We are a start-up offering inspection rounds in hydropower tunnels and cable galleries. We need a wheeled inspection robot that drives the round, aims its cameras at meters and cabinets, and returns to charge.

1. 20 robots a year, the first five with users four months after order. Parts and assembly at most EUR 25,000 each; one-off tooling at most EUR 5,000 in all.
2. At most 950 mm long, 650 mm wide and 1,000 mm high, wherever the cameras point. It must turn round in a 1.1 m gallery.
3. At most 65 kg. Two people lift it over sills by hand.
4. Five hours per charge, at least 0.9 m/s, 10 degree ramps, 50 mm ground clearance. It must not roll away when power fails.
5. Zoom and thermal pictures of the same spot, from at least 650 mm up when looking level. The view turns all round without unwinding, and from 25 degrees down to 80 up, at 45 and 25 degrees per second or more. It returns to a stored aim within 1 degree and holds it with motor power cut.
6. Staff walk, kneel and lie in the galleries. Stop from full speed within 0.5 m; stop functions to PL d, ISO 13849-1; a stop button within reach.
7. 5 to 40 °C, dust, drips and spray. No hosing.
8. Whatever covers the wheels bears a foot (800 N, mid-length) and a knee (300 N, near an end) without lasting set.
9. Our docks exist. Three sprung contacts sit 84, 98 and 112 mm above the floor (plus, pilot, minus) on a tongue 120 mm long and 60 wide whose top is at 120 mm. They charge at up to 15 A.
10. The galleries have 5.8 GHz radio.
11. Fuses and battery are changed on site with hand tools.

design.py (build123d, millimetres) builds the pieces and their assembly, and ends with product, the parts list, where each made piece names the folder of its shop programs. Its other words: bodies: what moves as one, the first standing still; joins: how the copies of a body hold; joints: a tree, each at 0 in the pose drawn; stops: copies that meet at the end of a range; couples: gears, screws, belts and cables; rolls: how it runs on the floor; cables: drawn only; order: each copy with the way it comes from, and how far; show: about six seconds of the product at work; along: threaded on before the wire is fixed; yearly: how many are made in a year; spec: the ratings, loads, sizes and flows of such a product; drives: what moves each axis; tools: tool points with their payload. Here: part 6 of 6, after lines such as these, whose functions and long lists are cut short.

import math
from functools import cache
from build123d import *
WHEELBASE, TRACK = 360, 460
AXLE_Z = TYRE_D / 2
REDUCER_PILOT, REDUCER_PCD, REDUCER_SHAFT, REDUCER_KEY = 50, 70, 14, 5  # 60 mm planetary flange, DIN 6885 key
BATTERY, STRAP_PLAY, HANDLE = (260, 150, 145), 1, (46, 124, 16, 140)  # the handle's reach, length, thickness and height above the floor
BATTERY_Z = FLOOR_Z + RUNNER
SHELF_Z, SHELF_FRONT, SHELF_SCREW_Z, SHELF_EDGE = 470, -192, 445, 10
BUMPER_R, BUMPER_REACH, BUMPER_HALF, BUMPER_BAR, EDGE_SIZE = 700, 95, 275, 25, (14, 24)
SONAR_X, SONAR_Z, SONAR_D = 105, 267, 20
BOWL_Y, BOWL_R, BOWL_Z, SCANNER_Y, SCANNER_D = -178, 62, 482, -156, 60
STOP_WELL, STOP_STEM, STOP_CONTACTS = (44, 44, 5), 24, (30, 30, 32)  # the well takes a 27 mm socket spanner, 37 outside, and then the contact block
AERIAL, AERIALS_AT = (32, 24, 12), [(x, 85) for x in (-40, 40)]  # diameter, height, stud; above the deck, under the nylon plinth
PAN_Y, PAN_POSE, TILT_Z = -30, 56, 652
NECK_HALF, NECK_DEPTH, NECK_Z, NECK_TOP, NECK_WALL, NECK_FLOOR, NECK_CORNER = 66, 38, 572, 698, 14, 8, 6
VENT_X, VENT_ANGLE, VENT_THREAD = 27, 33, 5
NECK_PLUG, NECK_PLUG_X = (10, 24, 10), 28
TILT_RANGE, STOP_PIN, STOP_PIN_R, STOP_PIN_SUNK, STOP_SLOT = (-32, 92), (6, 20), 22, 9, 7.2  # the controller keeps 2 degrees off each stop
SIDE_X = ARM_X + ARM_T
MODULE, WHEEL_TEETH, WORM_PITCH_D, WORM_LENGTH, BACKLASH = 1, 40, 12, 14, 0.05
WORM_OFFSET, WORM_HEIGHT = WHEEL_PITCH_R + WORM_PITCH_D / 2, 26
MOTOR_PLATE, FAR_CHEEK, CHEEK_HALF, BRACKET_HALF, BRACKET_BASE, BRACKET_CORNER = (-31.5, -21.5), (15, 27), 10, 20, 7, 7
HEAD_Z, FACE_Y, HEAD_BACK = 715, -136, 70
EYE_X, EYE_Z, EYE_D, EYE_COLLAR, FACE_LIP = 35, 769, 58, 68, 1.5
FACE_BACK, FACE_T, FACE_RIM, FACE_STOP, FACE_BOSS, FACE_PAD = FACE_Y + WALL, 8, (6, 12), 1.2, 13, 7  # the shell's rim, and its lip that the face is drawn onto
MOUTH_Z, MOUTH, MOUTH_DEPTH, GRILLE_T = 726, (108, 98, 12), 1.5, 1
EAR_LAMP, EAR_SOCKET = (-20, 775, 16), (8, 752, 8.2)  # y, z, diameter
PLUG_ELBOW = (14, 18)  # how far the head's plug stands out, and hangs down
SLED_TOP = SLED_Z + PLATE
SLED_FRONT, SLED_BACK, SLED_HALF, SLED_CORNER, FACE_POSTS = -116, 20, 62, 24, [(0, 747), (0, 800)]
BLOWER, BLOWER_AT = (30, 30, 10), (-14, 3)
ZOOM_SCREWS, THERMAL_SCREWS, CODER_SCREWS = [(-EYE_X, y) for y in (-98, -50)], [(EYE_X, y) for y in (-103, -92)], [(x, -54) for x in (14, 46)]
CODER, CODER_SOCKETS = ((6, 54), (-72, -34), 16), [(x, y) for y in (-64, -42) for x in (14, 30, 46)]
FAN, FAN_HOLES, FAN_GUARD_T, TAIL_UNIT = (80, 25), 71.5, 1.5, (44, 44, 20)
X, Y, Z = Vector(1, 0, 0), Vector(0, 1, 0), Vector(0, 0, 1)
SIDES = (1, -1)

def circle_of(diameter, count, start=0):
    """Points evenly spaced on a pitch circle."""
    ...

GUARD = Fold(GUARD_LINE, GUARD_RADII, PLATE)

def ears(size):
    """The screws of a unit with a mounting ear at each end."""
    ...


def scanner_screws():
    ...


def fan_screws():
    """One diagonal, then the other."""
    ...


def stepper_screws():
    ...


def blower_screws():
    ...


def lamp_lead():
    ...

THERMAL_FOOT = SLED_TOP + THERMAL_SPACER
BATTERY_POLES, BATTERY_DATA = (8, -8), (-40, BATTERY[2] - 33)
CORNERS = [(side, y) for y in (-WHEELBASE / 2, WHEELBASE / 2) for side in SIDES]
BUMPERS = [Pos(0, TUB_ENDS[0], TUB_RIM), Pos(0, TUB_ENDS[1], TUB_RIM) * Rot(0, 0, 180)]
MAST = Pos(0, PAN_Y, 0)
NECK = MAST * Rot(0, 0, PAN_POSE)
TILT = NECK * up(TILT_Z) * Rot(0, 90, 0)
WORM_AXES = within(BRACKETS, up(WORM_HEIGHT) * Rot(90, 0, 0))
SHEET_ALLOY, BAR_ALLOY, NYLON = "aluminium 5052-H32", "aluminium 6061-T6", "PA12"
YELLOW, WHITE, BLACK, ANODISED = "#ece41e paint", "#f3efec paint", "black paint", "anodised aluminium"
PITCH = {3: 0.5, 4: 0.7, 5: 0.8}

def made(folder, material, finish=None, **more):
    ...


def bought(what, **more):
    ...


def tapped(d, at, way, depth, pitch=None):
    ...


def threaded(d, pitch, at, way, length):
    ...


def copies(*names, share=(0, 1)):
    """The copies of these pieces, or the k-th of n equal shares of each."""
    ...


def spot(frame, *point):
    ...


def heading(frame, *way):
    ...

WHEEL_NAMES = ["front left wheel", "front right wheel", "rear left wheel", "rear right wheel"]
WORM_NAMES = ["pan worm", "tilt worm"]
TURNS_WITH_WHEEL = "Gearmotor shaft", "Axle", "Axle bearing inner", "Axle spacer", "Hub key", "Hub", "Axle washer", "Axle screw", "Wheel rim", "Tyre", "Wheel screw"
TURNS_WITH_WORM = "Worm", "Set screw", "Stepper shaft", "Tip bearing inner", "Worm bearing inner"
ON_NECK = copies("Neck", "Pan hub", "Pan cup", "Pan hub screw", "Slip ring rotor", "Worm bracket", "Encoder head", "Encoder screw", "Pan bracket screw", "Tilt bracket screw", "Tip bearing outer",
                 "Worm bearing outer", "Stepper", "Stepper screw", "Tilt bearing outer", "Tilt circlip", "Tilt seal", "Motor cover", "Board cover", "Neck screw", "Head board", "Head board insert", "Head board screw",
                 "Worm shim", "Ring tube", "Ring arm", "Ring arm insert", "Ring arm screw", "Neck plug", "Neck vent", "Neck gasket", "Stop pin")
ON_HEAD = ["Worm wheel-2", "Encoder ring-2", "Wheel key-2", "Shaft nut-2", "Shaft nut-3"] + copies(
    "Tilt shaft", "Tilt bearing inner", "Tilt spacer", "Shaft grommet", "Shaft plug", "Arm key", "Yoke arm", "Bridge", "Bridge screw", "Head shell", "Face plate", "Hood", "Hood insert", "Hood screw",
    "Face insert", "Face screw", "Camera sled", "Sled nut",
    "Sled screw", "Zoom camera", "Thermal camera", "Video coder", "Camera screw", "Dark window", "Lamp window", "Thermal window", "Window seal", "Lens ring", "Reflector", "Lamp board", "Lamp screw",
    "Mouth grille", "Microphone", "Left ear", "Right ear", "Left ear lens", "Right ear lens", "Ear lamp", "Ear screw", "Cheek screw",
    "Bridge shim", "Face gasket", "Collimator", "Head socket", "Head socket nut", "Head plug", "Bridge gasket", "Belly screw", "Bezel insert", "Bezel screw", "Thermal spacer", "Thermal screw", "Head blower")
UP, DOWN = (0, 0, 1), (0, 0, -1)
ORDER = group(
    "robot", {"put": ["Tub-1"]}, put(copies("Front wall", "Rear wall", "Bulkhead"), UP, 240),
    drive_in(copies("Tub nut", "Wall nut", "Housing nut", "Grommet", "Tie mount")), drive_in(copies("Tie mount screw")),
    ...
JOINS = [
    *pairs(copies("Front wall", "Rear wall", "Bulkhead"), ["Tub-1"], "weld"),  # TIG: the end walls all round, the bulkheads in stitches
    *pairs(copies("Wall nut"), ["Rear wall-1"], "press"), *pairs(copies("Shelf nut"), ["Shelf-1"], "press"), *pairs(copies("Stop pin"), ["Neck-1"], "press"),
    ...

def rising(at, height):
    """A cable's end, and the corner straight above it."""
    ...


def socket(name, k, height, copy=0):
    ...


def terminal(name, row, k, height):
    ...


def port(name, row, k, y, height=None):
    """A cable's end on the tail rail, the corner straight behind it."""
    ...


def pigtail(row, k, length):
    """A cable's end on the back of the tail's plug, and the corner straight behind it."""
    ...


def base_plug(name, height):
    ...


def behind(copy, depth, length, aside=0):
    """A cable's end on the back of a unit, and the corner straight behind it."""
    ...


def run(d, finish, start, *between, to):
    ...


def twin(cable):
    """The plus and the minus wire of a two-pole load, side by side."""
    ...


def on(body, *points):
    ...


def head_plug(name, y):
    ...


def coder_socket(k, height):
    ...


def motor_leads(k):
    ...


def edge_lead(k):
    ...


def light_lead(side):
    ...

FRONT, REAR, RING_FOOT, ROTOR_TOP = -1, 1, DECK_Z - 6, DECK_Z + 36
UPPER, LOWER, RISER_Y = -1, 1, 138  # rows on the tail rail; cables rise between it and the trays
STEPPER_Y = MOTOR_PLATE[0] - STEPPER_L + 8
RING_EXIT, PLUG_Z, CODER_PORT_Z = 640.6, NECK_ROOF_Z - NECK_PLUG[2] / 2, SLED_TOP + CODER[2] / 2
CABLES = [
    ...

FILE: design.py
    run(3.5, "red", port("Fuse block", UPPER, 5, 200, 326), (-22, -100, 326), (-41, -100, 420), (-3, -42, 470), to=rising((-3, PAN_Y - 3, RING_FOOT), 485)),
    run(3, "red", socket("Converter 24 V", 1, 356), (-94, 134, 356), (-94, 134, 412), to=base_plug("supply", 412)),
    run(3, "red", socket("Converter 24 V", 2, 306), to=terminal("Safety relay", FRONT, 0, 306)),
    run(3, "red", socket("Converter 24 V", 4, 290), (150, -5, 290), (150, 99, 415), to=socket("Network switch", 4, 415)),
    *(cable for k in range(4) for cable in motor_leads(k)),
    # Stop circuit
    run(4, "yellow", behind("Stop contacts-1", STOP_CONTACTS[2], 154), to=terminal("Safety relay", REAR, 8, 340)),
    *twin(run(1.6, "yellow", port("Tail socket", UPPER, 3, 186, 306), to=terminal("Safety relay", REAR, 4, 306))),
    run(4, "black", edge_lead(0), (89, -240, 185), (89, -125, 185), (89, -125, 310), to=terminal("Safety relay", FRONT, 7, 310)),
    run(4, "black", edge_lead(1), (100, 240, 185), (88, RISER_Y, 185), (88, RISER_Y, 310), to=terminal("Safety relay", REAR, 7, 310)),
    run(3, "yellow", rising((3, SCANNER_Y, SHELF_Z), 430), (60, -102, 430), (60, -102, 326), to=terminal("Safety relay", FRONT, 4, 326)),
    run(4, "yellow", terminal("Sonar monitor", FRONT, 3, 312), to=terminal("Safety relay", FRONT, 1, 312)),
    *(run(3, "grey", terminal("Sonar monitor", FRONT, 2 - k, 350), (side * 95, -100, 350), (side * SONAR_X, -240, 300), to=behind(f"Sonar-{k}", 22, 30)) for k, side in zip((1, 2), SIDES)),
    *(run(3, "grey", port("Tail socket", LOWER, k, 186, z), (x, RISER_Y, z), (x, RISER_Y, 298), to=terminal("Sonar monitor", REAR, number, 298)) for k, number, x, z in ((3, 3, -4, 171), (5, 2, -16, 163))),
    run(5, "yellow", terminal("Safety relay", FRONT, 3, 318), (50, -118, 318), (50, -118, 190), to=socket("Motor driver", 8, 190)),
    run(5, "yellow", terminal("Safety relay", REAR, 3, 316), (48, RISER_Y, 316), (48, RISER_Y, 140), to=socket("Motor driver", 1, 140, 1)),
    run(4, "grey", terminal("Safety relay", FRONT, 2, 312), (30, -118, 312), (30, -118, 180), to=socket("Motor driver", 3, 180)),
    run(4, "grey", terminal("Safety relay", REAR, 2, 312), (38, RISER_Y, 312), (38, RISER_Y, 178), to=socket("Motor driver", 8, 178, 1)),
    run(3, "red", port("Fuse block", LOWER, 4, 200, 165), to=port("Tail socket", LOWER, 1, 190, 165)),
    run(4, "yellow", port("Tail socket", UPPER, 5, 190, 312), to=terminal("Safety relay", REAR, 5, 312)),
    run(3, "yellow", terminal("Safety relay", REAR, 0, 308), (-30, 112, 308), to=terminal("Contactor", REAR, 2, 308)),
    run(3, "yellow", terminal("Safety relay", REAR, 1, 358), (-24, 134, 358), (-24, 134, 412), to=base_plug("safety relay", 412)),
    # From the tail's plug
    *(run(6.5, "red", pigtail(0, k, 25), to=behind("Main switch-1", 40, 50, x)) for k, x in ((0, -6), (1, 6))),
    *(run(d, finish, pigtail(0, k, 25), to=behind("Brake release-1", 36, 45, x)) for d, finish, k, x in ((3, "red", 2, -4), (4, "yellow", 3, 4))),
    *twin(run(1.6, "yellow", pigtail(1, 0, 40), to=behind("Reset button-1", 36, 30))),
    run(3, "grey", pigtail(1, 1, 46), to=behind("Speaker-1", -TAIL_UNIT[2], -30)),
    *twin(run(1.6, "grey", pigtail(1, 2, 46), to=behind("Fan-1", -FAN[1], -30))),
    run(3, "grey", pigtail(1, 3, 46), to=behind("Air module-1", -TAIL_UNIT[2], -30)),
    run(3, "grey", pigtail(2, 0, 58), (15, 278, 280), to=behind("Sonar-4", 22, 30)),
    run(3, "grey", pigtail(2, 1, 58), to=behind("Sonar-3", 22, 30)),
    *(run(3, finish, pigtail(2, k, length), to=behind("Service socket-1", 24, 20, x)) for finish, k, length, x in (("red", 2, 40, -4), ("black", 3, 25, 4))),
    # CAN bus, Ethernet and aerials
    run(3, "green", base_plug("computer", 432), to=socket("Computer", 3, 432)),
    run(3, "green", [(x, BATTERY_DATA[0], BATTERY_Z + BATTERY_DATA[1]) for x in (-BATTERY[0] / 2 - 10, -165)], (-165, -40, 330), (-150, 76, 426), to=base_plug("battery", 426)),
    run(3, "green", base_plug("drivers", 412), (-41, RISER_Y, 412), (-41, RISER_Y, 160), to=socket("Motor driver", 6, 160, 1)),
    run(3, "green", base_plug("sonar monitor", 412), (-76, RISER_Y, 412), (-76, RISER_Y, 296), to=terminal("Sonar monitor", REAR, 0, 296)),
    run(3, "green", socket("Motor driver", 3, 180, 1), (145, 215, 180), (145, 170, 222), (145, -135, 222), (22, -150, 200), to=socket("Motor driver", 6, 200)),
    run(3.5, "green", base_plug("slip ring", 450), to=rising((-3, PAN_Y + 3, RING_FOOT), 485)),
    run(4, "blue", socket("Computer", 9, 436), to=socket("Network switch", 0, 436)),
    run(3.5, "blue", socket("Network switch", 1, 450), to=rising((4, PAN_Y, RING_FOOT), 485)),
    run(4, "blue", socket("Network switch", 2, 425), (40, -70, 425), to=rising((-3, SCANNER_Y, SHELF_Z), 425)),
    run(4, "blue", socket("Network switch", 3, 415), to=socket("Radio", 2, 415)),
    *(run(2.8, "black", socket("Radio", k, 470), to=behind(f"Aerial-{k + 1}", 12, 50)) for k in range(2)),
    # Sensors, lights and fan
    run(4, "grey", socket("Computer", 6, 436), (-18, -84, 436), (-18, -125, 412), to=behind("Depth camera-1", 22, 50)),
    run(4, "grey", socket("Computer", 7, 436), (-5, -84, 436), (-12, -125, 420), to=behind("Display-1", 9, 30)),
    run(3, "grey", socket("Computer", 1, 445), to=port("Tail socket", UPPER, 0, 186, 445)),
    run(3, "grey", base_plug("inertial unit", 402), (-10, 38, 402), (20, 38, 402), to=socket("Inertial unit", 0, 402)),
    run(3, "grey", base_plug("air module", 420), to=port("Tail socket", UPPER, 2, 186, 420)),
    *twin(run(1.6, "grey", base_plug("fan", 412), to=port("Tail socket", UPPER, 1, 186, 412))),
    *(wire for hand, side in (("left", 1), ("right", -1))
      for wire in twin(run(1.6, "grey", base_plug(f"{hand} light", 406), (side * 158, 47, 406), (side * 158, -110, 380), (side * 136, -160, 240), to=light_lead(side)))),
    # Neck: loops let the board cover stand off while its plugs go in
    run(3.5, "green", on("neck", (-2, 0, ROTOR_TOP), (-2, 0, RING_EXIT), (-2, 27, RING_EXIT), (-2, 27, 586), (-30, 33, 586), (-30, 33, 636)), to=head_plug("slip ring", 33)),
    run(3, "black", head_plug("pan motor", 30), *on("neck", (44, 16, 676), (44, -30, 676)), to=on("neck", (WORM_OFFSET, STEPPER_Y, 627), (WORM_OFFSET, STEPPER_Y, 650))),
    run(3, "black", head_plug("tilt motor", 30), *on("neck", (-42, 16, 676), (-42, -30, 676)), to=on("neck", (-26, STEPPER_Y, 647), (-26, STEPPER_Y, 662))),
    run(2, "grey", head_plug("pan encoder", 37), *on("neck", (46, 34, 622), (46, 34, 585), (24, 34, 585)), to=on("neck", (24, FAR_CHEEK[1], 618), (24, 34, 618))),
    run(2, "grey", head_plug("tilt encoder", 37), *on("neck", (-46, 37, 627.5), (-46, 37, 596), (-14, 37, 596)), to=on("neck", (-14, FAR_CHEEK[1], 630), (-14, 34, 630))),
    # Head, a flexing cable with Ethernet and 12 V: up the ring tube to the neck plug; from there in a slack loop into the tilt shaft, out of its end
    # and up the left arm to the head plug. Loops in the head let the cameras slide out with their leads on.
    run(3.5, "blue", on("neck", (2, 0, ROTOR_TOP), (2, 0, RING_EXIT), (6, -28, RING_EXIT)), to=on("neck", (NECK_PLUG_X, -NECK_PLUG[1] / 2, PLUG_Z), (NECK_PLUG_X, -28, PLUG_Z))),
    run(3.5, "blue", on("neck", (NECK_PLUG_X, NECK_PLUG[1] / 2, PLUG_Z), (NECK_PLUG_X, 30, PLUG_Z), (4, 30, 686)), *on("head", (-2, 0, 684), (30, 0, TILT_Z), (98, 0, TILT_Z)),
        to=on("head", *((SIDE_X + PLUG_ELBOW[0], EAR_SOCKET[0], z) for z in (EAR_SOCKET[1] - PLUG_ELBOW[1], 712)))),
    run(3.5, "blue", on("head", (SIDE_X - 10, *EAR_SOCKET[:2]), (-35, *EAR_SOCKET[:2]), (-35, 45, 790), (30, 30, 810), (46, -8, CODER_PORT_Z)), to=on("head", (46, CODER[1][1], CODER_PORT_Z))),
    run(3, "grey", on("head", (-EYE_X, -26, EYE_Z), (-EYE_X, -8, EYE_Z), (14, -8, EYE_Z), (14, -8, CODER_PORT_Z)), to=on("head", (14, CODER[1][1], CODER_PORT_Z))),
    run(3, "grey", on("head", (EYE_X, -84, EYE_Z)), to=coder_socket(1, EYE_Z)),
    *twin(run(1.2, "grey", on("head", (EYE_X, SLED_FRONT, lamp_lead()[1]), (EYE_X, -95, lamp_lead()[1])), to=coder_socket(0, lamp_lead()[1]))),
    *twin(run(1.2, "grey", on("head", (0, FACE_Y + FACE_T + 7, MOUTH_Z), (0, -108, MOUTH_Z), (60, -108, MOUTH_Z), (67, -108, 734), (67, -108, 752), (58, -64, 761)), to=coder_socket(2, 761))),
    *twin(run(1.2, "grey", on("head", (BLOWER_AT[0] + BLOWER[0] / 2, BLOWER_AT[1], CODER_PORT_Z), (30, BLOWER_AT[1], CODER_PORT_Z), (30, -22, 760)), to=coder_socket(4, 760))),
    *(wire for side, k in ((1, 5), (-1, 3))
      for wire in twin(run(1.2, "grey", on("head", *((side * x, *EAR_LAMP[:2]) for x in (SIDE_X - 10, 58)), (side * 45, 52, 770), (side * 8, 40, 822)), to=coder_socket(k, 800))))]

product = {
    "name": "Wheeled tunnel inspection robot",
    "yearly": 20,
    "pieces": {
        "Tub": made("tub", SHEET_ALLOY, BLACK),
        "Front wall": made("front_wall", SHEET_ALLOY, BLACK),
        "Rear wall": made("rear_wall", SHEET_ALLOY, BLACK),
        "Bulkhead": made("bulkhead", SHEET_ALLOY, BLACK),
        "Tub nut": bought("CLINCH M4"),
        "Wall nut": bought("CLINCH M4"),
        "Tie mount": bought("cable tie mount with an M4 thread", finish="black plastic", grams=2, material="PA6", threads=[tapped(4, (0, 0, 0), Z, 6.5)]),

        "Tie mount screw": bought("ISO7380 M4x10"),
        "Grommet": bought("grommet for a 12 mm hole, 6 mm bore", material="rubber", finish="black rubber", grams=1),
        "Post": made("post", "aluminium 6063-T6", ANODISED),
        "Post screw": bought("ISO7380 M6x16"),
        "Post pin": bought("ISO2338 4x26"),
        "Slot nut": bought("slot nut M5 for slot 6, with spring ball", finish="zinc steel", grams=2, material="steel", threads=[tapped(5, (0, 0, -0.5), -Z, 4.5)]),
        "Tray screw": bought("ISO7380 M5x8"),
        "Deck": made("deck", BAR_ALLOY, ANODISED),
        "Deck screw": bought("ISO4762 M6x20"),
        "Shelf": made("shelf", SHEET_ALLOY, BLACK),
        "Shelf nut": bought("CLINCH M4"),
        "Bumper plate": made("bumper_plate", "mild steel S235", BLACK),
        "Bumper bar": made("bumper_bar", "mild steel S235", BLACK),
        "Switch edge": bought("self-adhesive safety switch edge 24 x 14, EPDM, four-wire", finish="black rubber", grams=170, material="rubber"),
        "Bumper screw": bought("ISO7380 M6x16"),
        "Bumper nut": bought("ISO7040 M6"),
        "Gearmotor": bought("brushless geared servo motor 24 V 100 W 3000 rpm, 30:1, with holding brake and encoder", finish="dark grey paint", grams=2330, material="steel", threads=[tapped(5, (x, y, 0), -Z, 12) for x, y in circle_of(REDUCER_PCD, 4, 45)]),
        "Gearmotor shaft": bought("brushless geared servo motor 24 V 100 W 3000 rpm, 30:1, with holding brake and encoder", finish="steel", grams=70, material="steel"),
        "Motor screw": bought("ISO4762 M5x12"),
        "Axle housing": made("axle_housing", BAR_ALLOY, ANODISED),
        "Housing screw": bought("ISO4762 M5x20"),
        "Housing nut": bought("CLINCH M5"),
        "Axle bearing outer": bought("ball bearing 6005-2RS C3, 25 x 47 x 12", finish="steel", material="steel"),
        "Axle bearing inner": bought("ball bearing 6005-2RS C3, 25 x 47 x 12", finish="steel", material="steel"),
        "Circlip": bought("circlip DIN 472 47 x 1.75", finish="blackened steel", grams=7, material="spring steel", flexible=True),
        "Axle seal": bought("lip seal 32 x 42 x 7 NBR", finish="black rubber", grams=7, material="rubber NBR"),
        "Axle": made("axle", "steel C45", "blackened steel"),
        "Axle spacer": made("axle_spacer", "stainless steel 303"),
        "Hub key": bought("parallel key DIN 6885 A 6 x 6 x 16", finish="steel", grams=4, material="steel"),
        "Hub": made("hub", BAR_ALLOY, "black anodised aluminium"),
        "Axle washer": bought("washer DIN 440 M8", finish="zinc steel", grams=13, material="steel"),
        "Axle screw": bought("ISO4762 M8x20"),
        "Wheel rim": bought("wheel 200 x 60, grey foam-filled tyre on an aluminium rim", finish="aluminium", grams=230, material="aluminium"),
        "Tyre": bought("wheel 200 x 60, grey foam-filled tyre on an aluminium rim", finish="#77756f rubber", grams=950, material="rubber"),
        "Wheel screw": bought("ISO4762 M6x12"),
        "Battery": bought("LiFePO4 battery 25.6 V 30 Ah, 60 A, with protection board, thermistor and charge gauge on CAN, flame-retardant case with an end handle", finish="blue plastic", grams=7200),
        "Battery pad": made("battery_pad", "foam", "black foam"),
        "Battery strap": made("battery_strap", SHEET_ALLOY, ANODISED),
        "Strap nut": bought("CLINCH M5"),
        "Strap screw": bought("ISO7380 M5x10"),
        "Battery runner": made("battery_runner", "acetal (POM)", "black plastic"),
        "Runner screw": bought("ISO7380 M4x12"),
        "Battery hatch": made("battery_hatch", SHEET_ALLOY, BLACK),
        "Hatch hook": made("hatch_hook", SHEET_ALLOY, BLACK),
        "Hatch seal": made("hatch_seal", "foam", "black foam"),
        "Hatch spacer": bought("spacer 9 x 4.5 x 2", finish="aluminium", grams=0.3, material="aluminium"),
        "Hatch screw": bought("ISO7380 M4x12"),
        "Charge diode": bought("ideal diode module 60 V 30 A, two inputs", finish="black anodised aluminium", grams=40),
        "Motor driver": bought("dual brushless motor driver 24 V, 2 x 15 A, CAN, with STO, safe speed and direction, ready contact, encoder outputs, and a switched brake output with release terminal for each motor", finish="black anodised aluminium", grams=380),
        "Driver screw": bought("ISO7380 M4x8"),
        "Charge block": made("charge_block", "acetal (POM)", "black plastic"),
        "Charge block screw": bought("ISO7380 M4x16"),
        "Charge strip": made("charge_strip", "copper", "nickel"),
        "Strip screw": bought("ISO10642 M3x16"),
        "Strip bush": made("strip_bush", "brass C360", "nickel"),
        "Strip washer": bought("DIN137 M3"),
        "Strip nut": bought("ISO10511 M3"),
        "Power tray": made("power_tray", SHEET_ALLOY, ANODISED),
        "Power tray nut": bought("CLINCH M4"),
        "Rail": bought("DIN rail 35 x 7.5, 250 long", finish="zinc steel", grams=70, material="steel"),
        "Rail screw": bought("ISO7380 M4x6"),
        "Tail rail": bought("DIN rail 35 x 7.5, 264 long", finish="zinc steel", grams=74, material="steel"),
        "Tail rail nut": bought("slot nut M5 for slot 6, with spring ball", finish="zinc steel", grams=2, material="steel", threads=[tapped(5, (0, 0, -0.5), -Z, 4.5)]),
        "Tail rail screw": bought("ISO7380 M5x6"),
        "Fuse block": bought("DIN rail fuse block with clip, 60 A main, 50 A drive, 20 A charge, 10 A logic, 3 A brakes, 2 A head, with return bar", finish="light grey plastic", grams=280, material="PA6"),
        "Tail socket": bought("DIN rail hybrid socket with clip, touch-proof, two poles of 70 A and 24 of 16 A", finish="light grey plastic", grams=150, material="PA6"),
        "Tail plug": bought("hybrid plug with spring latches, two poles of 70 A and 24 of 16 A", finish="dark grey plastic", grams=110, material="PA6"),
        "Contactor": bought("DIN rail contactor with clip, 24 V coil, 63 A DC", finish="dark grey plastic", grams=360, material="PA6"),
        "Sonar monitor": bought("DIN rail ultrasonic safety unit with clip, 24 V 4 W, PL d, four transducers, twin field outputs for front and rear, CAN", finish="yellow plastic", grams=220, material="PA6"),
        "Safety relay": bought("DIN rail modular safety controller with clip, 24 V 5 W, PL d, 20 inputs, 12 outputs of 2 A, speed and direction monitor for four encoders", finish="yellow plastic", grams=560, material="PA6"),
        "Converter 12 V": bought("DC converter 18-36 V to 12 V 8 A", finish="aluminium", grams=280),
        "Converter 24 V": bought("DC converter 18-36 V to 24 V 5 A", finish="aluminium", grams=280),
        "Converter screw": bought("ISO7380 M4x8"),
        "Logic tray": made("logic_tray", SHEET_ALLOY, ANODISED),
        "Logic tray nut": bought("CLINCH M4"),
        "Computer": bought("industrial computer 12 V 25 W, cooled by its ribbed case", finish="dark grey paint", grams=1000),
        "Network switch": bought("PoE Ethernet switch, 4 ports, 24 V 3 W", finish="blue paint", grams=180),
        "Radio": bought("radio bridge 5.8 GHz with two aerial sockets, PoE 24 V 6 W", finish="white plastic", grams=130),
        "Aerial": bought("puck aerial 5.8 GHz, 4 dBi, M12 stud", finish="black plastic", grams=25, threads=[threaded(AERIAL[2], 1, (0, 0, 0), -Z, 12)]),
        "Aerial nut": bought("panel nut M12 x 1", finish="nickel", grams=2, threads=[tapped(AERIAL[2], (0, 0, 0), Z, 3, 1)]),
        "Inertial unit": bought("inertial unit, 9 axes, 5 V", finish="orange anodised aluminium", grams=40),
        "Unit screw": bought("ISO7380 M4x8"),
        "Standoff": bought("STANDOFF M3x12"),
        "Base board": made("base_board", "FR4", "green plastic"),
        "Base board screw": bought("ISO7380 M3x6"),
        "Scanner": bought("safety laser scanner, 25 m, 25 Hz, with field outputs, PoE 24 V 3 W", finish="black plastic", grams=170, threads=[tapped(3, (x, y - SCANNER_Y, 0), Z, 7) for x, y in scanner_screws()]),
        "Scanner screw": bought("ISO7380 M3x8"),
        "Brow seal": made("brow_seal", "foam", "black foam"),
        "Skirt seal": made("skirt_seal", "foam", "black foam"),
        "Cap seal": made("cap_seal", "foam", "black foam"),
        "Foot seal": made("foot_seal", "foam", "black foam"),
        "Scanner seal": made("scanner_seal", "foam", "black foam"),
        "Stop button": bought("emergency stop mushroom 40, latching, for a 22 mm hole", finish="red plastic", grams=30, threads=[threaded(22, 1, (0, 0, 0), -Z, 14)]),
        "Stop contacts": bought("clip-on contact block 30 x 30 for a stop button, two NC contacts, 24 V 3 A", finish="black plastic", grams=25, material="PA6"),
        "Main switch": bought("battery isolator switch 22 mm, 48 V 75 A", finish="black plastic", grams=70, threads=[threaded(22, 1, (0, 0, 0), -Z, 14)]),
        "Reset button": bought("push button 22 mm, blue, one NO contact, 24 V 3 A", finish="blue plastic", grams=25, threads=[threaded(22, 1, (0, 0, 0), -Z, 14)]),
        "Brake release": bought("push button 22 mm, white, changeover contact, 24 V 3 A", finish="white plastic", grams=25, threads=[threaded(22, 1, (0, 0, 0), -Z, 14)]),
        "Service socket": bought("panel socket 22 mm with cap, two poles, 48 V 20 A", finish="black plastic", grams=20, threads=[threaded(22, 1, (0, 0, 0), -Z, 14)]),
        "Switch nut": bought("panel nut M22 x 1", finish="black plastic", grams=3, threads=[tapped(22, (0, 0, 0), Z, 5, 1)]),
        "Nose": made("nose", NYLON, "#141214 paint"),
        "Nose insert": bought("INSERT M4x6"),
        "Nose screw": bought("ISO7380 M4x10"),
        "Nose top screw": bought("ISO7380 M4x40"),
        "Display pane": made("display_pane", "acrylic", "clear"),
        "Display": bought("bar display 5.2 inch, USB 5 V 2 W", finish="#9fa8e8 plastic", grams=120),
        "Display insert": bought("INSERT M3x5"),
        "Display screw": bought("ISO7380 M3x6"),
        "Depth camera": bought("stereo depth camera, USB 5 V 2 W", finish="black plastic", grams=110),
        "Depth camera insert": bought("INSERT M3x5"),
        "Depth camera screw": bought("ISO7380 M3x6"),
        "Sonar": bought("ultrasonic transducer M20 for the safety unit, 50 degree beam, 0.1 W", finish="aluminium", grams=18, threads=[threaded(20, 1, (0, 0, 0), -Z, 22)]),
        "Sonar nut": bought("panel nut M20 x 1", finish="black plastic", grams=2, threads=[tapped(20, (0, 0, 0), Z, 4, 1)]),
        "Left rim": made("left_rim", NYLON, YELLOW),
        "Left flank": made("left_flank", NYLON, WHITE),
        "Left light": bought("LED neon strip 9 x 8.5, amber, 24 V 3 W", finish="#ffd9a0 plastic", grams=25, material="PVC"),
        "Left shell": made("left_shell", "ABS", YELLOW),
        "Left shell tape": bought("self-adhesive closed-cell foam tape 3 x 1.5, cut to length", finish="grey foam", grams=0.3, material="foam"),
        "Left panel": made("left_panel", SHEET_ALLOY, WHITE),
        "Left cap": made("left_cap", NYLON, YELLOW),
        "Left cap tape": bought("self-adhesive closed-cell foam tape 12 x 3, cut to length and mitred", finish="grey foam", grams=2.5, material="foam"),
        "Right rim": made("right_rim", NYLON, YELLOW),
        "Right flank": made("right_flank", NYLON, WHITE),
        "Right light": bought("LED neon strip 9 x 8.5, amber, 24 V 3 W", finish="#ffd9a0 plastic", grams=25, material="PVC"),
        "Right shell": made("right_shell", "ABS", YELLOW),
        "Right shell tape": bought("self-adhesive closed-cell foam tape 3 x 1.5, cut to length", finish="grey foam", grams=0.3, material="foam"),
        "Right panel": made("right_panel", SHEET_ALLOY, WHITE),
        "Right cap": made("right_cap", NYLON, YELLOW),
        "Right cap tape": bought("self-adhesive closed-cell foam tape 12 x 3, cut to length and mitred", finish="grey foam", grams=2.5, material="foam"),
        "Flank insert": bought("INSERT M3x5"),
        "Flank screw": bought("ISO7380 M3x8"),
        "Flank tab screw": bought("ISO7380 M4x8"),
        "Rim seal": made("rim_seal", "foam", "black foam"),
        "Shell screw": bought("ISO7380 M4x20"),
        "Shell strip": made("shell_strip", "foam", "black foam"),
        "Guard": made("guard", SHEET_ALLOY, YELLOW),
        "Right guard": made("right_guard", SHEET_ALLOY, YELLOW),
        "Guard stay": made("guard_stay", SHEET_ALLOY, YELLOW),
        "Panel screw": bought("ISO7380 M4x12"),
        "Name plate": made("name_plate", "stainless steel 304", "#7d6c9c paint"),
        "Rear cover": made("rear_cover", SHEET_ALLOY, BLACK),
        "Cap insert": bought("INSERT M4x6"),
        "Tail screw": bought("ISO7380 M4x8"),
        "Cover top screw": bought("ISO7380 M4x20"),
        "Cover foot screw": bought("ISO7380 M4x14"),
        "Cover foot spacer": bought("spacer 9 x 4.5 x 2", finish="aluminium", grams=0.3, material="aluminium"),
        "Cover foot nut": bought("ISO10511 M4"),
        "Fan": bought("fan 80 x 25, 24 V 2 W", finish="black plastic", grams=90, threads=[tapped(4, (x, y, 0), Z, FAN[1]) for x, y in fan_screws()]),
        "Fan filter": made("fan_filter", "foam", "dark grey foam"),
        "Fan frame": made("fan_frame", NYLON, BLACK),
        "Fan frame screw": bought("ISO7380 M4x16"),
        "Fan screw": bought("ISO7380 M4x10"),
        "Fan guard": bought("wire finger guard for an 80 mm fan", finish="zinc steel", grams=18, material="steel"),
        "Fan guard screw": bought("ISO7380 M4x8"),
        "Speaker": bought("boxed speaker, USB 5 V 3 W", finish="black plastic", grams=50, threads=[tapped(4, (x, y, 0), Z, 7) for x, y in ears(TAIL_UNIT)]),
        "Air module": bought("air sensor module: smoke, gas, temperature, humidity, 5 V 0.5 W", finish="white plastic", grams=45, threads=[tapped(4, (x, y, 0), Z, 7) for x, y in ears(TAIL_UNIT)]),
        "Service door": made("service_door", SHEET_ALLOY, BLACK),
        "Door seal": made("door_seal", "foam", "black foam"),
        "Door spacer": bought("spacer 9 x 4.5 x 2", finish="aluminium", grams=0.3, material="aluminium"),
        "Door nut": bought("CLINCH M4"),
        "Door screw": bought("ISO7380 M4x10"),
        "Filter": made("filter", "foam", "dark grey foam"),
        "Filter frame": made("filter_frame", NYLON, "white plastic"),
        "Filter insert": bought("INSERT M4x6"),
        "Filter screw": bought("ISO7380 M4x8"),
        "Roof": made("roof", NYLON, "#141214 paint"),
        "Roof seal": made("roof_seal", "foam", "black foam"),
        "Roof plug": bought("flush blanking plug for a 13 mm hole", finish="black rubber", grams=0.5, material="rubber"),
        "Plinth": made("plinth", NYLON, WHITE),
        "Plinth insert": bought("INSERT M4x6"),
        "Plinth screw": bought("ISO7380 M4x22"),
        "Lug insert": bought("INSERT M3x5"),
        "Lug screw": bought("ISO7380 M3x8"),
        "Pan shaft": made("pan_shaft", "steel C45", "blackened steel"),
        "Pan screw": bought("ISO4762 M5x12"),
        "Pan hub": made("pan_hub", BAR_ALLOY, ANODISED),
        "Pan hub screw": bought("ISO4762 M4x12"),
        "Pan cone": bought("tapered roller bearing 32006 X, 30 x 55 x 17", finish="steel", grams=115, material="steel"),
        "Pan cup": bought("tapered roller bearing 32006 X, 30 x 55 x 17", finish="steel", grams=57, material="steel"),
        "Pan seal": made("pan_seal", "felt", "grey felt"),
        "Grease shield": bought("Nilos ring 32006 XAV", finish="zinc steel", grams=4, material="steel"),
        "Tab washer": bought("tab washer DIN 5406 MB6", finish="steel", grams=8, material="steel"),
        "Pan lock nut": bought("lock nut KM6 M30 x 1.5", finish="steel", grams=43, material="steel", threads=[tapped(30, (0, 0, 0), Z, 7, 1.5)]),
        "Shaft nut": bought("lock nut KM4 M20 x 1", finish="steel", grams=19, material="steel", threads=[tapped(20, (0, 0, 0), Z, 6, 1)]),
        "Slip ring": bought("capsule slip ring 22 mm, 18 circuits of 2 A, 100 Mbit Ethernet", finish="black plastic", grams=35),
        "Slip ring rotor": bought("capsule slip ring 22 mm, 18 circuits of 2 A, 100 Mbit Ethernet", finish="black plastic", grams=8),
        "Slip ring screw": bought("ISO7380 M3x8"),
        "Ring tube": made("ring_tube", "stainless steel 304"),
        "Ring arm": made("ring_arm", NYLON, "white plastic"),
        "Ring arm insert": bought("INSERT M3x5"),
        "Ring arm screw": bought("ISO7380 M3x20"),
        "Neck": made("neck", BAR_ALLOY, WHITE),
        "Neck plug": bought("in-line plug and socket, 8 poles, 3 A, in a self-adhesive clip", finish="black plastic", grams=4),
        "Neck vent": bought("membrane vent M5", finish="black plastic", grams=1, threads=[threaded(VENT_THREAD, PITCH[5], (0, 0, 0), -Z, 6)]),
        "Stop pin": bought("ISO2338 6x20"),
        "Motor cover": made("motor_cover", NYLON, WHITE),
        "Board cover": made("board_cover", NYLON, WHITE),
        "Neck gasket": made("neck_gasket", "foam", "black foam"),
        "Neck screw": bought("ISO7380 M3x10"),
        "Head board": made("head_board", "FR4", "green plastic"),
        "Head board insert": bought("INSERT M3x5"),
        "Head board screw": bought("ISO7380 M3x6"),
        "Worm wheel": bought("throated worm wheel, module 1, 40 teeth, right hand, CuSn12, bored 20 H7 with keyway", finish="phosphor bronze", grams=127, material="phosphor bronze"),
        "Wheel key": bought("parallel key DIN 6885 A 4 x 4 x 28", finish="steel", grams=4, material="steel"),
        "Encoder ring": bought("magnetic code ring 32 x 20 on a keyed aluminium hub", finish="dark grey plastic", grams=18),
        "Encoder head": bought("absolute encoder read head, 17 bit, 3.3 V", finish="black plastic", grams=3),
        "Encoder screw": bought("ISO7380 M3x10"),
        "Worm bracket": made("worm_bracket", BAR_ALLOY, ANODISED),
        "Pan bracket screw": bought("ISO7380 M5x14"),
        "Tilt bracket screw": bought("ISO7380 M5x20"),
        "Worm": made("worm", "alloy steel 42CrMo4"),
        "Set screw": bought("ISO4026 M3x4"),
        "Tip bearing outer": bought("BEARING 686"),
        "Tip bearing inner": bought("BEARING 686"),
        "Worm bearing outer": bought("BEARING 6900"),
        "Worm bearing inner": bought("BEARING 6900"),
        "Worm shim": bought("shim ring DIN 988 16 x 22, chosen from 0.3 to 0.6 for 0.05 of end play", finish="steel", grams=0.7, material="steel"),
        "Stepper": bought("stepper motor NEMA 17, 40 long, shaft 5 x 24 with a flat, 0.45 N m, 24 V 1.2 A", finish="black paint", grams=278, material="steel", threads=[tapped(3, (x, z - WORM_HEIGHT, 0), -Z, 5) for x, z in stepper_screws()]),
        "Stepper shaft": bought("stepper motor NEMA 17, 40 long, shaft 5 x 24 with a flat, 0.45 N m, 24 V 1.2 A", finish="steel", grams=7, material="steel"),
        "Stepper screw": bought("ISO7380 M3x12"),
        "Tilt shaft": made("tilt_shaft", "steel C45", "blackened steel"),
        "Tilt bearing outer": bought("BEARING 6804"),
        "Tilt bearing inner": bought("BEARING 6804"),
        "Tilt circlip": bought("circlip SB 32 x 1.2 for a bore, without lugs", finish="blackened steel", grams=1.3, material="spring steel", flexible=True),
        "Tilt seal": bought("lip seal 24 x 32 x 4 NBR", finish="black rubber", grams=3, material="rubber NBR"),
        "Tilt spacer": made("tilt_spacer", "stainless steel 303"),
        "Arm key": bought("parallel key DIN 6885 A 4 x 4 x 10", finish="steel", grams=1, material="steel"),
        "Shaft grommet": bought("slit grommet for a 10 mm hole and a 3.5 mm cable", finish="black rubber", grams=1, material="rubber"),
        "Shaft plug": bought("blanking plug for a 10 mm hole", finish="black rubber", grams=1, material="rubber"),
        "Yoke arm": made("yoke_arm", BAR_ALLOY, WHITE),
        "Bridge": made("bridge", BAR_ALLOY, WHITE),
        "Bridge gasket": made("bridge_gasket", "foam", "black foam"),
        "Bridge shim": made("bridge_shim", "stainless steel 304"),
        "Bridge screw": bought("ISO7380 M4x20"),
        "Head shell": made("head_shell", NYLON, WHITE),
        "Face plate": made("face_plate", NYLON, WHITE),
        "Face gasket": made("face_gasket", "foam", "black foam"),
        "Hood": made("hood", NYLON, YELLOW),
        "Hood insert": bought("INSERT M3x5"),
        "Hood screw": bought("ISO10642 M3x8"),
        "Face insert": bought("INSERT M3x5"),
        "Face screw": bought("ISO7380 M3x8"),
        "Bezel insert": bought("INSERT M3x5"),
        "Bezel screw": bought("ISO10642 M3x8"),
        "Camera sled": made("camera_sled", SHEET_ALLOY, "black anodised aluminium"),
        "Sled nut": bought("CLINCH M4"),
        "Sled screw": bought("ISO10642 M4x25"),
        "Belly screw": bought("ISO10642 M4x16"),
        "Zoom camera": bought("block camera 1080p, 30 x zoom, 12 V 5 W", finish="black plastic", grams=290, threads=[tapped(3, (x, y, SLED_TOP), Z, 8) for x, y in ZOOM_SCREWS]),
        "Thermal camera": bought("thermal camera core 256 x 192, 7 mm lens, 5 V 1 W", finish="black anodised aluminium", grams=50, threads=[tapped(3, (x, y, THERMAL_FOOT), Z, 8) for x, y in THERMAL_SCREWS]),
        "Thermal spacer": made("thermal_spacer", "acetal (POM)", "black plastic"),
        "Thermal screw": bought("ISO10642 M3x12"),
        "Video coder": bought("video and audio network coder, 12 V 3 W, with 1 A lamp outputs", finish="aluminium", grams=45, threads=[tapped(3, (x, y, SLED_TOP), Z, 8) for x, y in CODER_SCREWS]),
        "Head blower": bought("blower 30 x 30 x 10, ball bearing, 12 V 0.5 W", finish="black plastic", grams=8, threads=[tapped(3, (x, y, SLED_TOP), Z, 8) for x, y in blower_screws()]),
        "Camera screw": bought("ISO10642 M3x8"),
        "Dark window": bought("optical glass window 59 x 2", finish="#1c181c glass", grams=14, material="glass"),
        "Lamp window": bought("glass window 59 x 2 with an 18 mm hole", finish="clear", grams=12, material="glass"),
        "Thermal window": bought("germanium window 18 x 2", finish="#8c8794 glass", grams=3, material="glass"),
        "Window seal": made("window_seal", "foam", "black foam"),
        "Lens ring": made("lens_ring", "acetal (POM)", "black plastic"),
        "Reflector": made("reflector", BAR_ALLOY, "aluminium"),
        "Collimator": bought("LED collimator lens 13.4 x 10, 20 degrees", finish="clear", grams=1, material="acrylic"),
        "Lamp board": made("lamp_board", "FR4", "white plastic"),
        "Lamp screw": bought("ISO7380 M3x10"),
        "Mouth grille": made("mouth_grille", "felt", "black felt"),
        "Microphone": bought("microphone module 5 V, with a waterproof membrane and an adhesive gasket", finish="black plastic", grams=4),
        "Left ear": made("left_ear", NYLON, YELLOW),
        "Left ear lens": made("left_ear_lens", "resin", "#f6e9ea plastic"),
        "Right ear": made("right_ear", NYLON, YELLOW),
        "Right ear lens": made("right_ear_lens", "resin", "#f6e9ea plastic"),
        "Ear lamp": bought("LED lamp 16 mm, 12 V 0.3 W", finish="white plastic", grams=5),
        "Head socket": bought("panel socket M8, 8 poles, 2 A, IP67", finish="nickel", grams=6, threads=[threaded(8, 1, (0, 0, 0), -Z, 10), threaded(8, 1, (0, 0, 2), Z, 6)]),
        "Head socket nut": bought("panel nut M8 x 1", finish="nickel", grams=1, threads=[tapped(8, (0, 0, 0), Z, 2.5, 1)]),
        "Head plug": bought("angled plug M8, 8 poles, 2 A, IP67", finish="black plastic", grams=6, threads=[tapped(8, (0, 0, 2), Z, 7, 1)]),
        "Ear screw": bought("ISO7380 M3x8"),
        "Cheek screw": bought("ISO7380 M3x30"),
    },
    "bodies": {"frame": ["Tub-1"], **{name: copies(*TURNS_WITH_WHEEL, share=(k, 4)) for k, name in enumerate(WHEEL_NAMES)}, "neck": ON_NECK, "head": ON_HEAD,
               **{name: copies(*TURNS_WITH_WORM, share=(k, 2)) for k, name in enumerate(WORM_NAMES)}},
    "joins": JOINS,
    "joints": [*({"name": name, "type": "hinge", "on": "frame", "moves": name, "at": [side * TRACK / 2, y, AXLE_Z], "axis": [1, 0, 0]} for name, (side, y) in zip(WHEEL_NAMES, CORNERS)),
               {"name": "pan", "type": "hinge", "on": "frame", "moves": "neck", "at": spot(MAST, 0, 0, NECK_Z), "axis": [0, 0, 1]},
               {"name": "tilt", "type": "hinge", "on": "neck", "moves": "head", "at": spot(TILT, 0, 0, 0), "axis": heading(TILT, *DOWN), "range": list(TILT_RANGE)},
               *({"name": name, "type": "hinge", "on": "neck", "moves": name, "at": spot(axis, 0, 0, 0), "axis": heading(axis, *UP)} for name, axis in zip(WORM_NAMES, WORM_AXES))],
    "stops": [{"joint": "tilt", "at": end, "between": ["Yoke arm-1", "Stop pin-1"]} for end in TILT_RANGE],
    # The pan worm rides on the neck, round a wheel that stands still. Both meshes and the pan bearings are packed with synthetic gear grease for life.
    "couples": [{"follows": "pan worm", "drive": "pan", "ratio": -WHEEL_TEETH, "between": ["Worm-1", "Worm wheel-1"]},
                {"follows": "tilt worm", "drive": "tilt", "ratio": -WHEEL_TEETH, "between": ["Worm-2", "Worm wheel-2"]}],
    # Wheels: 0.32 N m x 30 x 0.85, and 100 rpm. Pan and tilt: 0.28 N m running, 0.4 at rest, x 40 x 0.45; the worms lock themselves.
    "drives": [*({"joint": name, "by": [f"Gearmotor-{k + 1}", f"Gearmotor shaft-{k + 1}"], "rated": 8, "peak": 20, "speed": 600, "brake": True} for k, name in enumerate(WHEEL_NAMES)),
               {"joint": "pan", "by": ["Stepper-1", "Stepper shaft-1"], "rated": 5, "peak": 7, "speed": 60},
               {"joint": "tilt", "by": ["Stepper-2", "Stepper shaft-2"], "rated": 5, "peak": 7, "speed": 30}],
    "tools": [{"on": "Face plate-1", "at": spot(NECK, 0, FACE_Y, EYE_Z), "payload_kg": 0}],
    "rolls": {"along": [0, -1, 0], "wheels": [[name, f"Tyre-{k + 1}"] for k, name in enumerate(WHEEL_NAMES)]},
    "cables": CABLES,
    "order": ORDER,
    "show": [{"move": {"roll": 500, "pan": -PAN_POSE}, "seconds": 2}, {"move": {"pan": -150, "tilt": 45}, "seconds": 1.5}, {"light": True, "seconds": 0.5},
             {"move": {"pan": 40, "tilt": -25}, "seconds": 2}, {"move": {"roll": 0, "pan": 0, "tilt": 0}, "seconds": 2}],
    # Two people lift it by its steel bumpers, with twice its weight allowed for a jerk; a guard bears a knee on its end or a foot on its middle.
    "spec": {"grams": 55000, "volts": 25.6, "watts": 120, "run_hours": 5,
             "loads": [{"on": "Guard-1", "newtons": 300, "way": [0, 0, -1], "at": [GUARD.at(100)[0], 260, GUARD.at(100)[1]]},
                       {"on": "Guard-1", "newtons": 800, "way": [0, 0, -1], "at": [GUARD.at(85)[0], 0, GUARD.at(85)[1]]},
                       {"on": "Bumper plate-1", "newtons": 540, "way": [0, 0, 1], "at": spot(BUMPERS[0], 0, 15 - BUMPER_REACH, 0)}]},
}
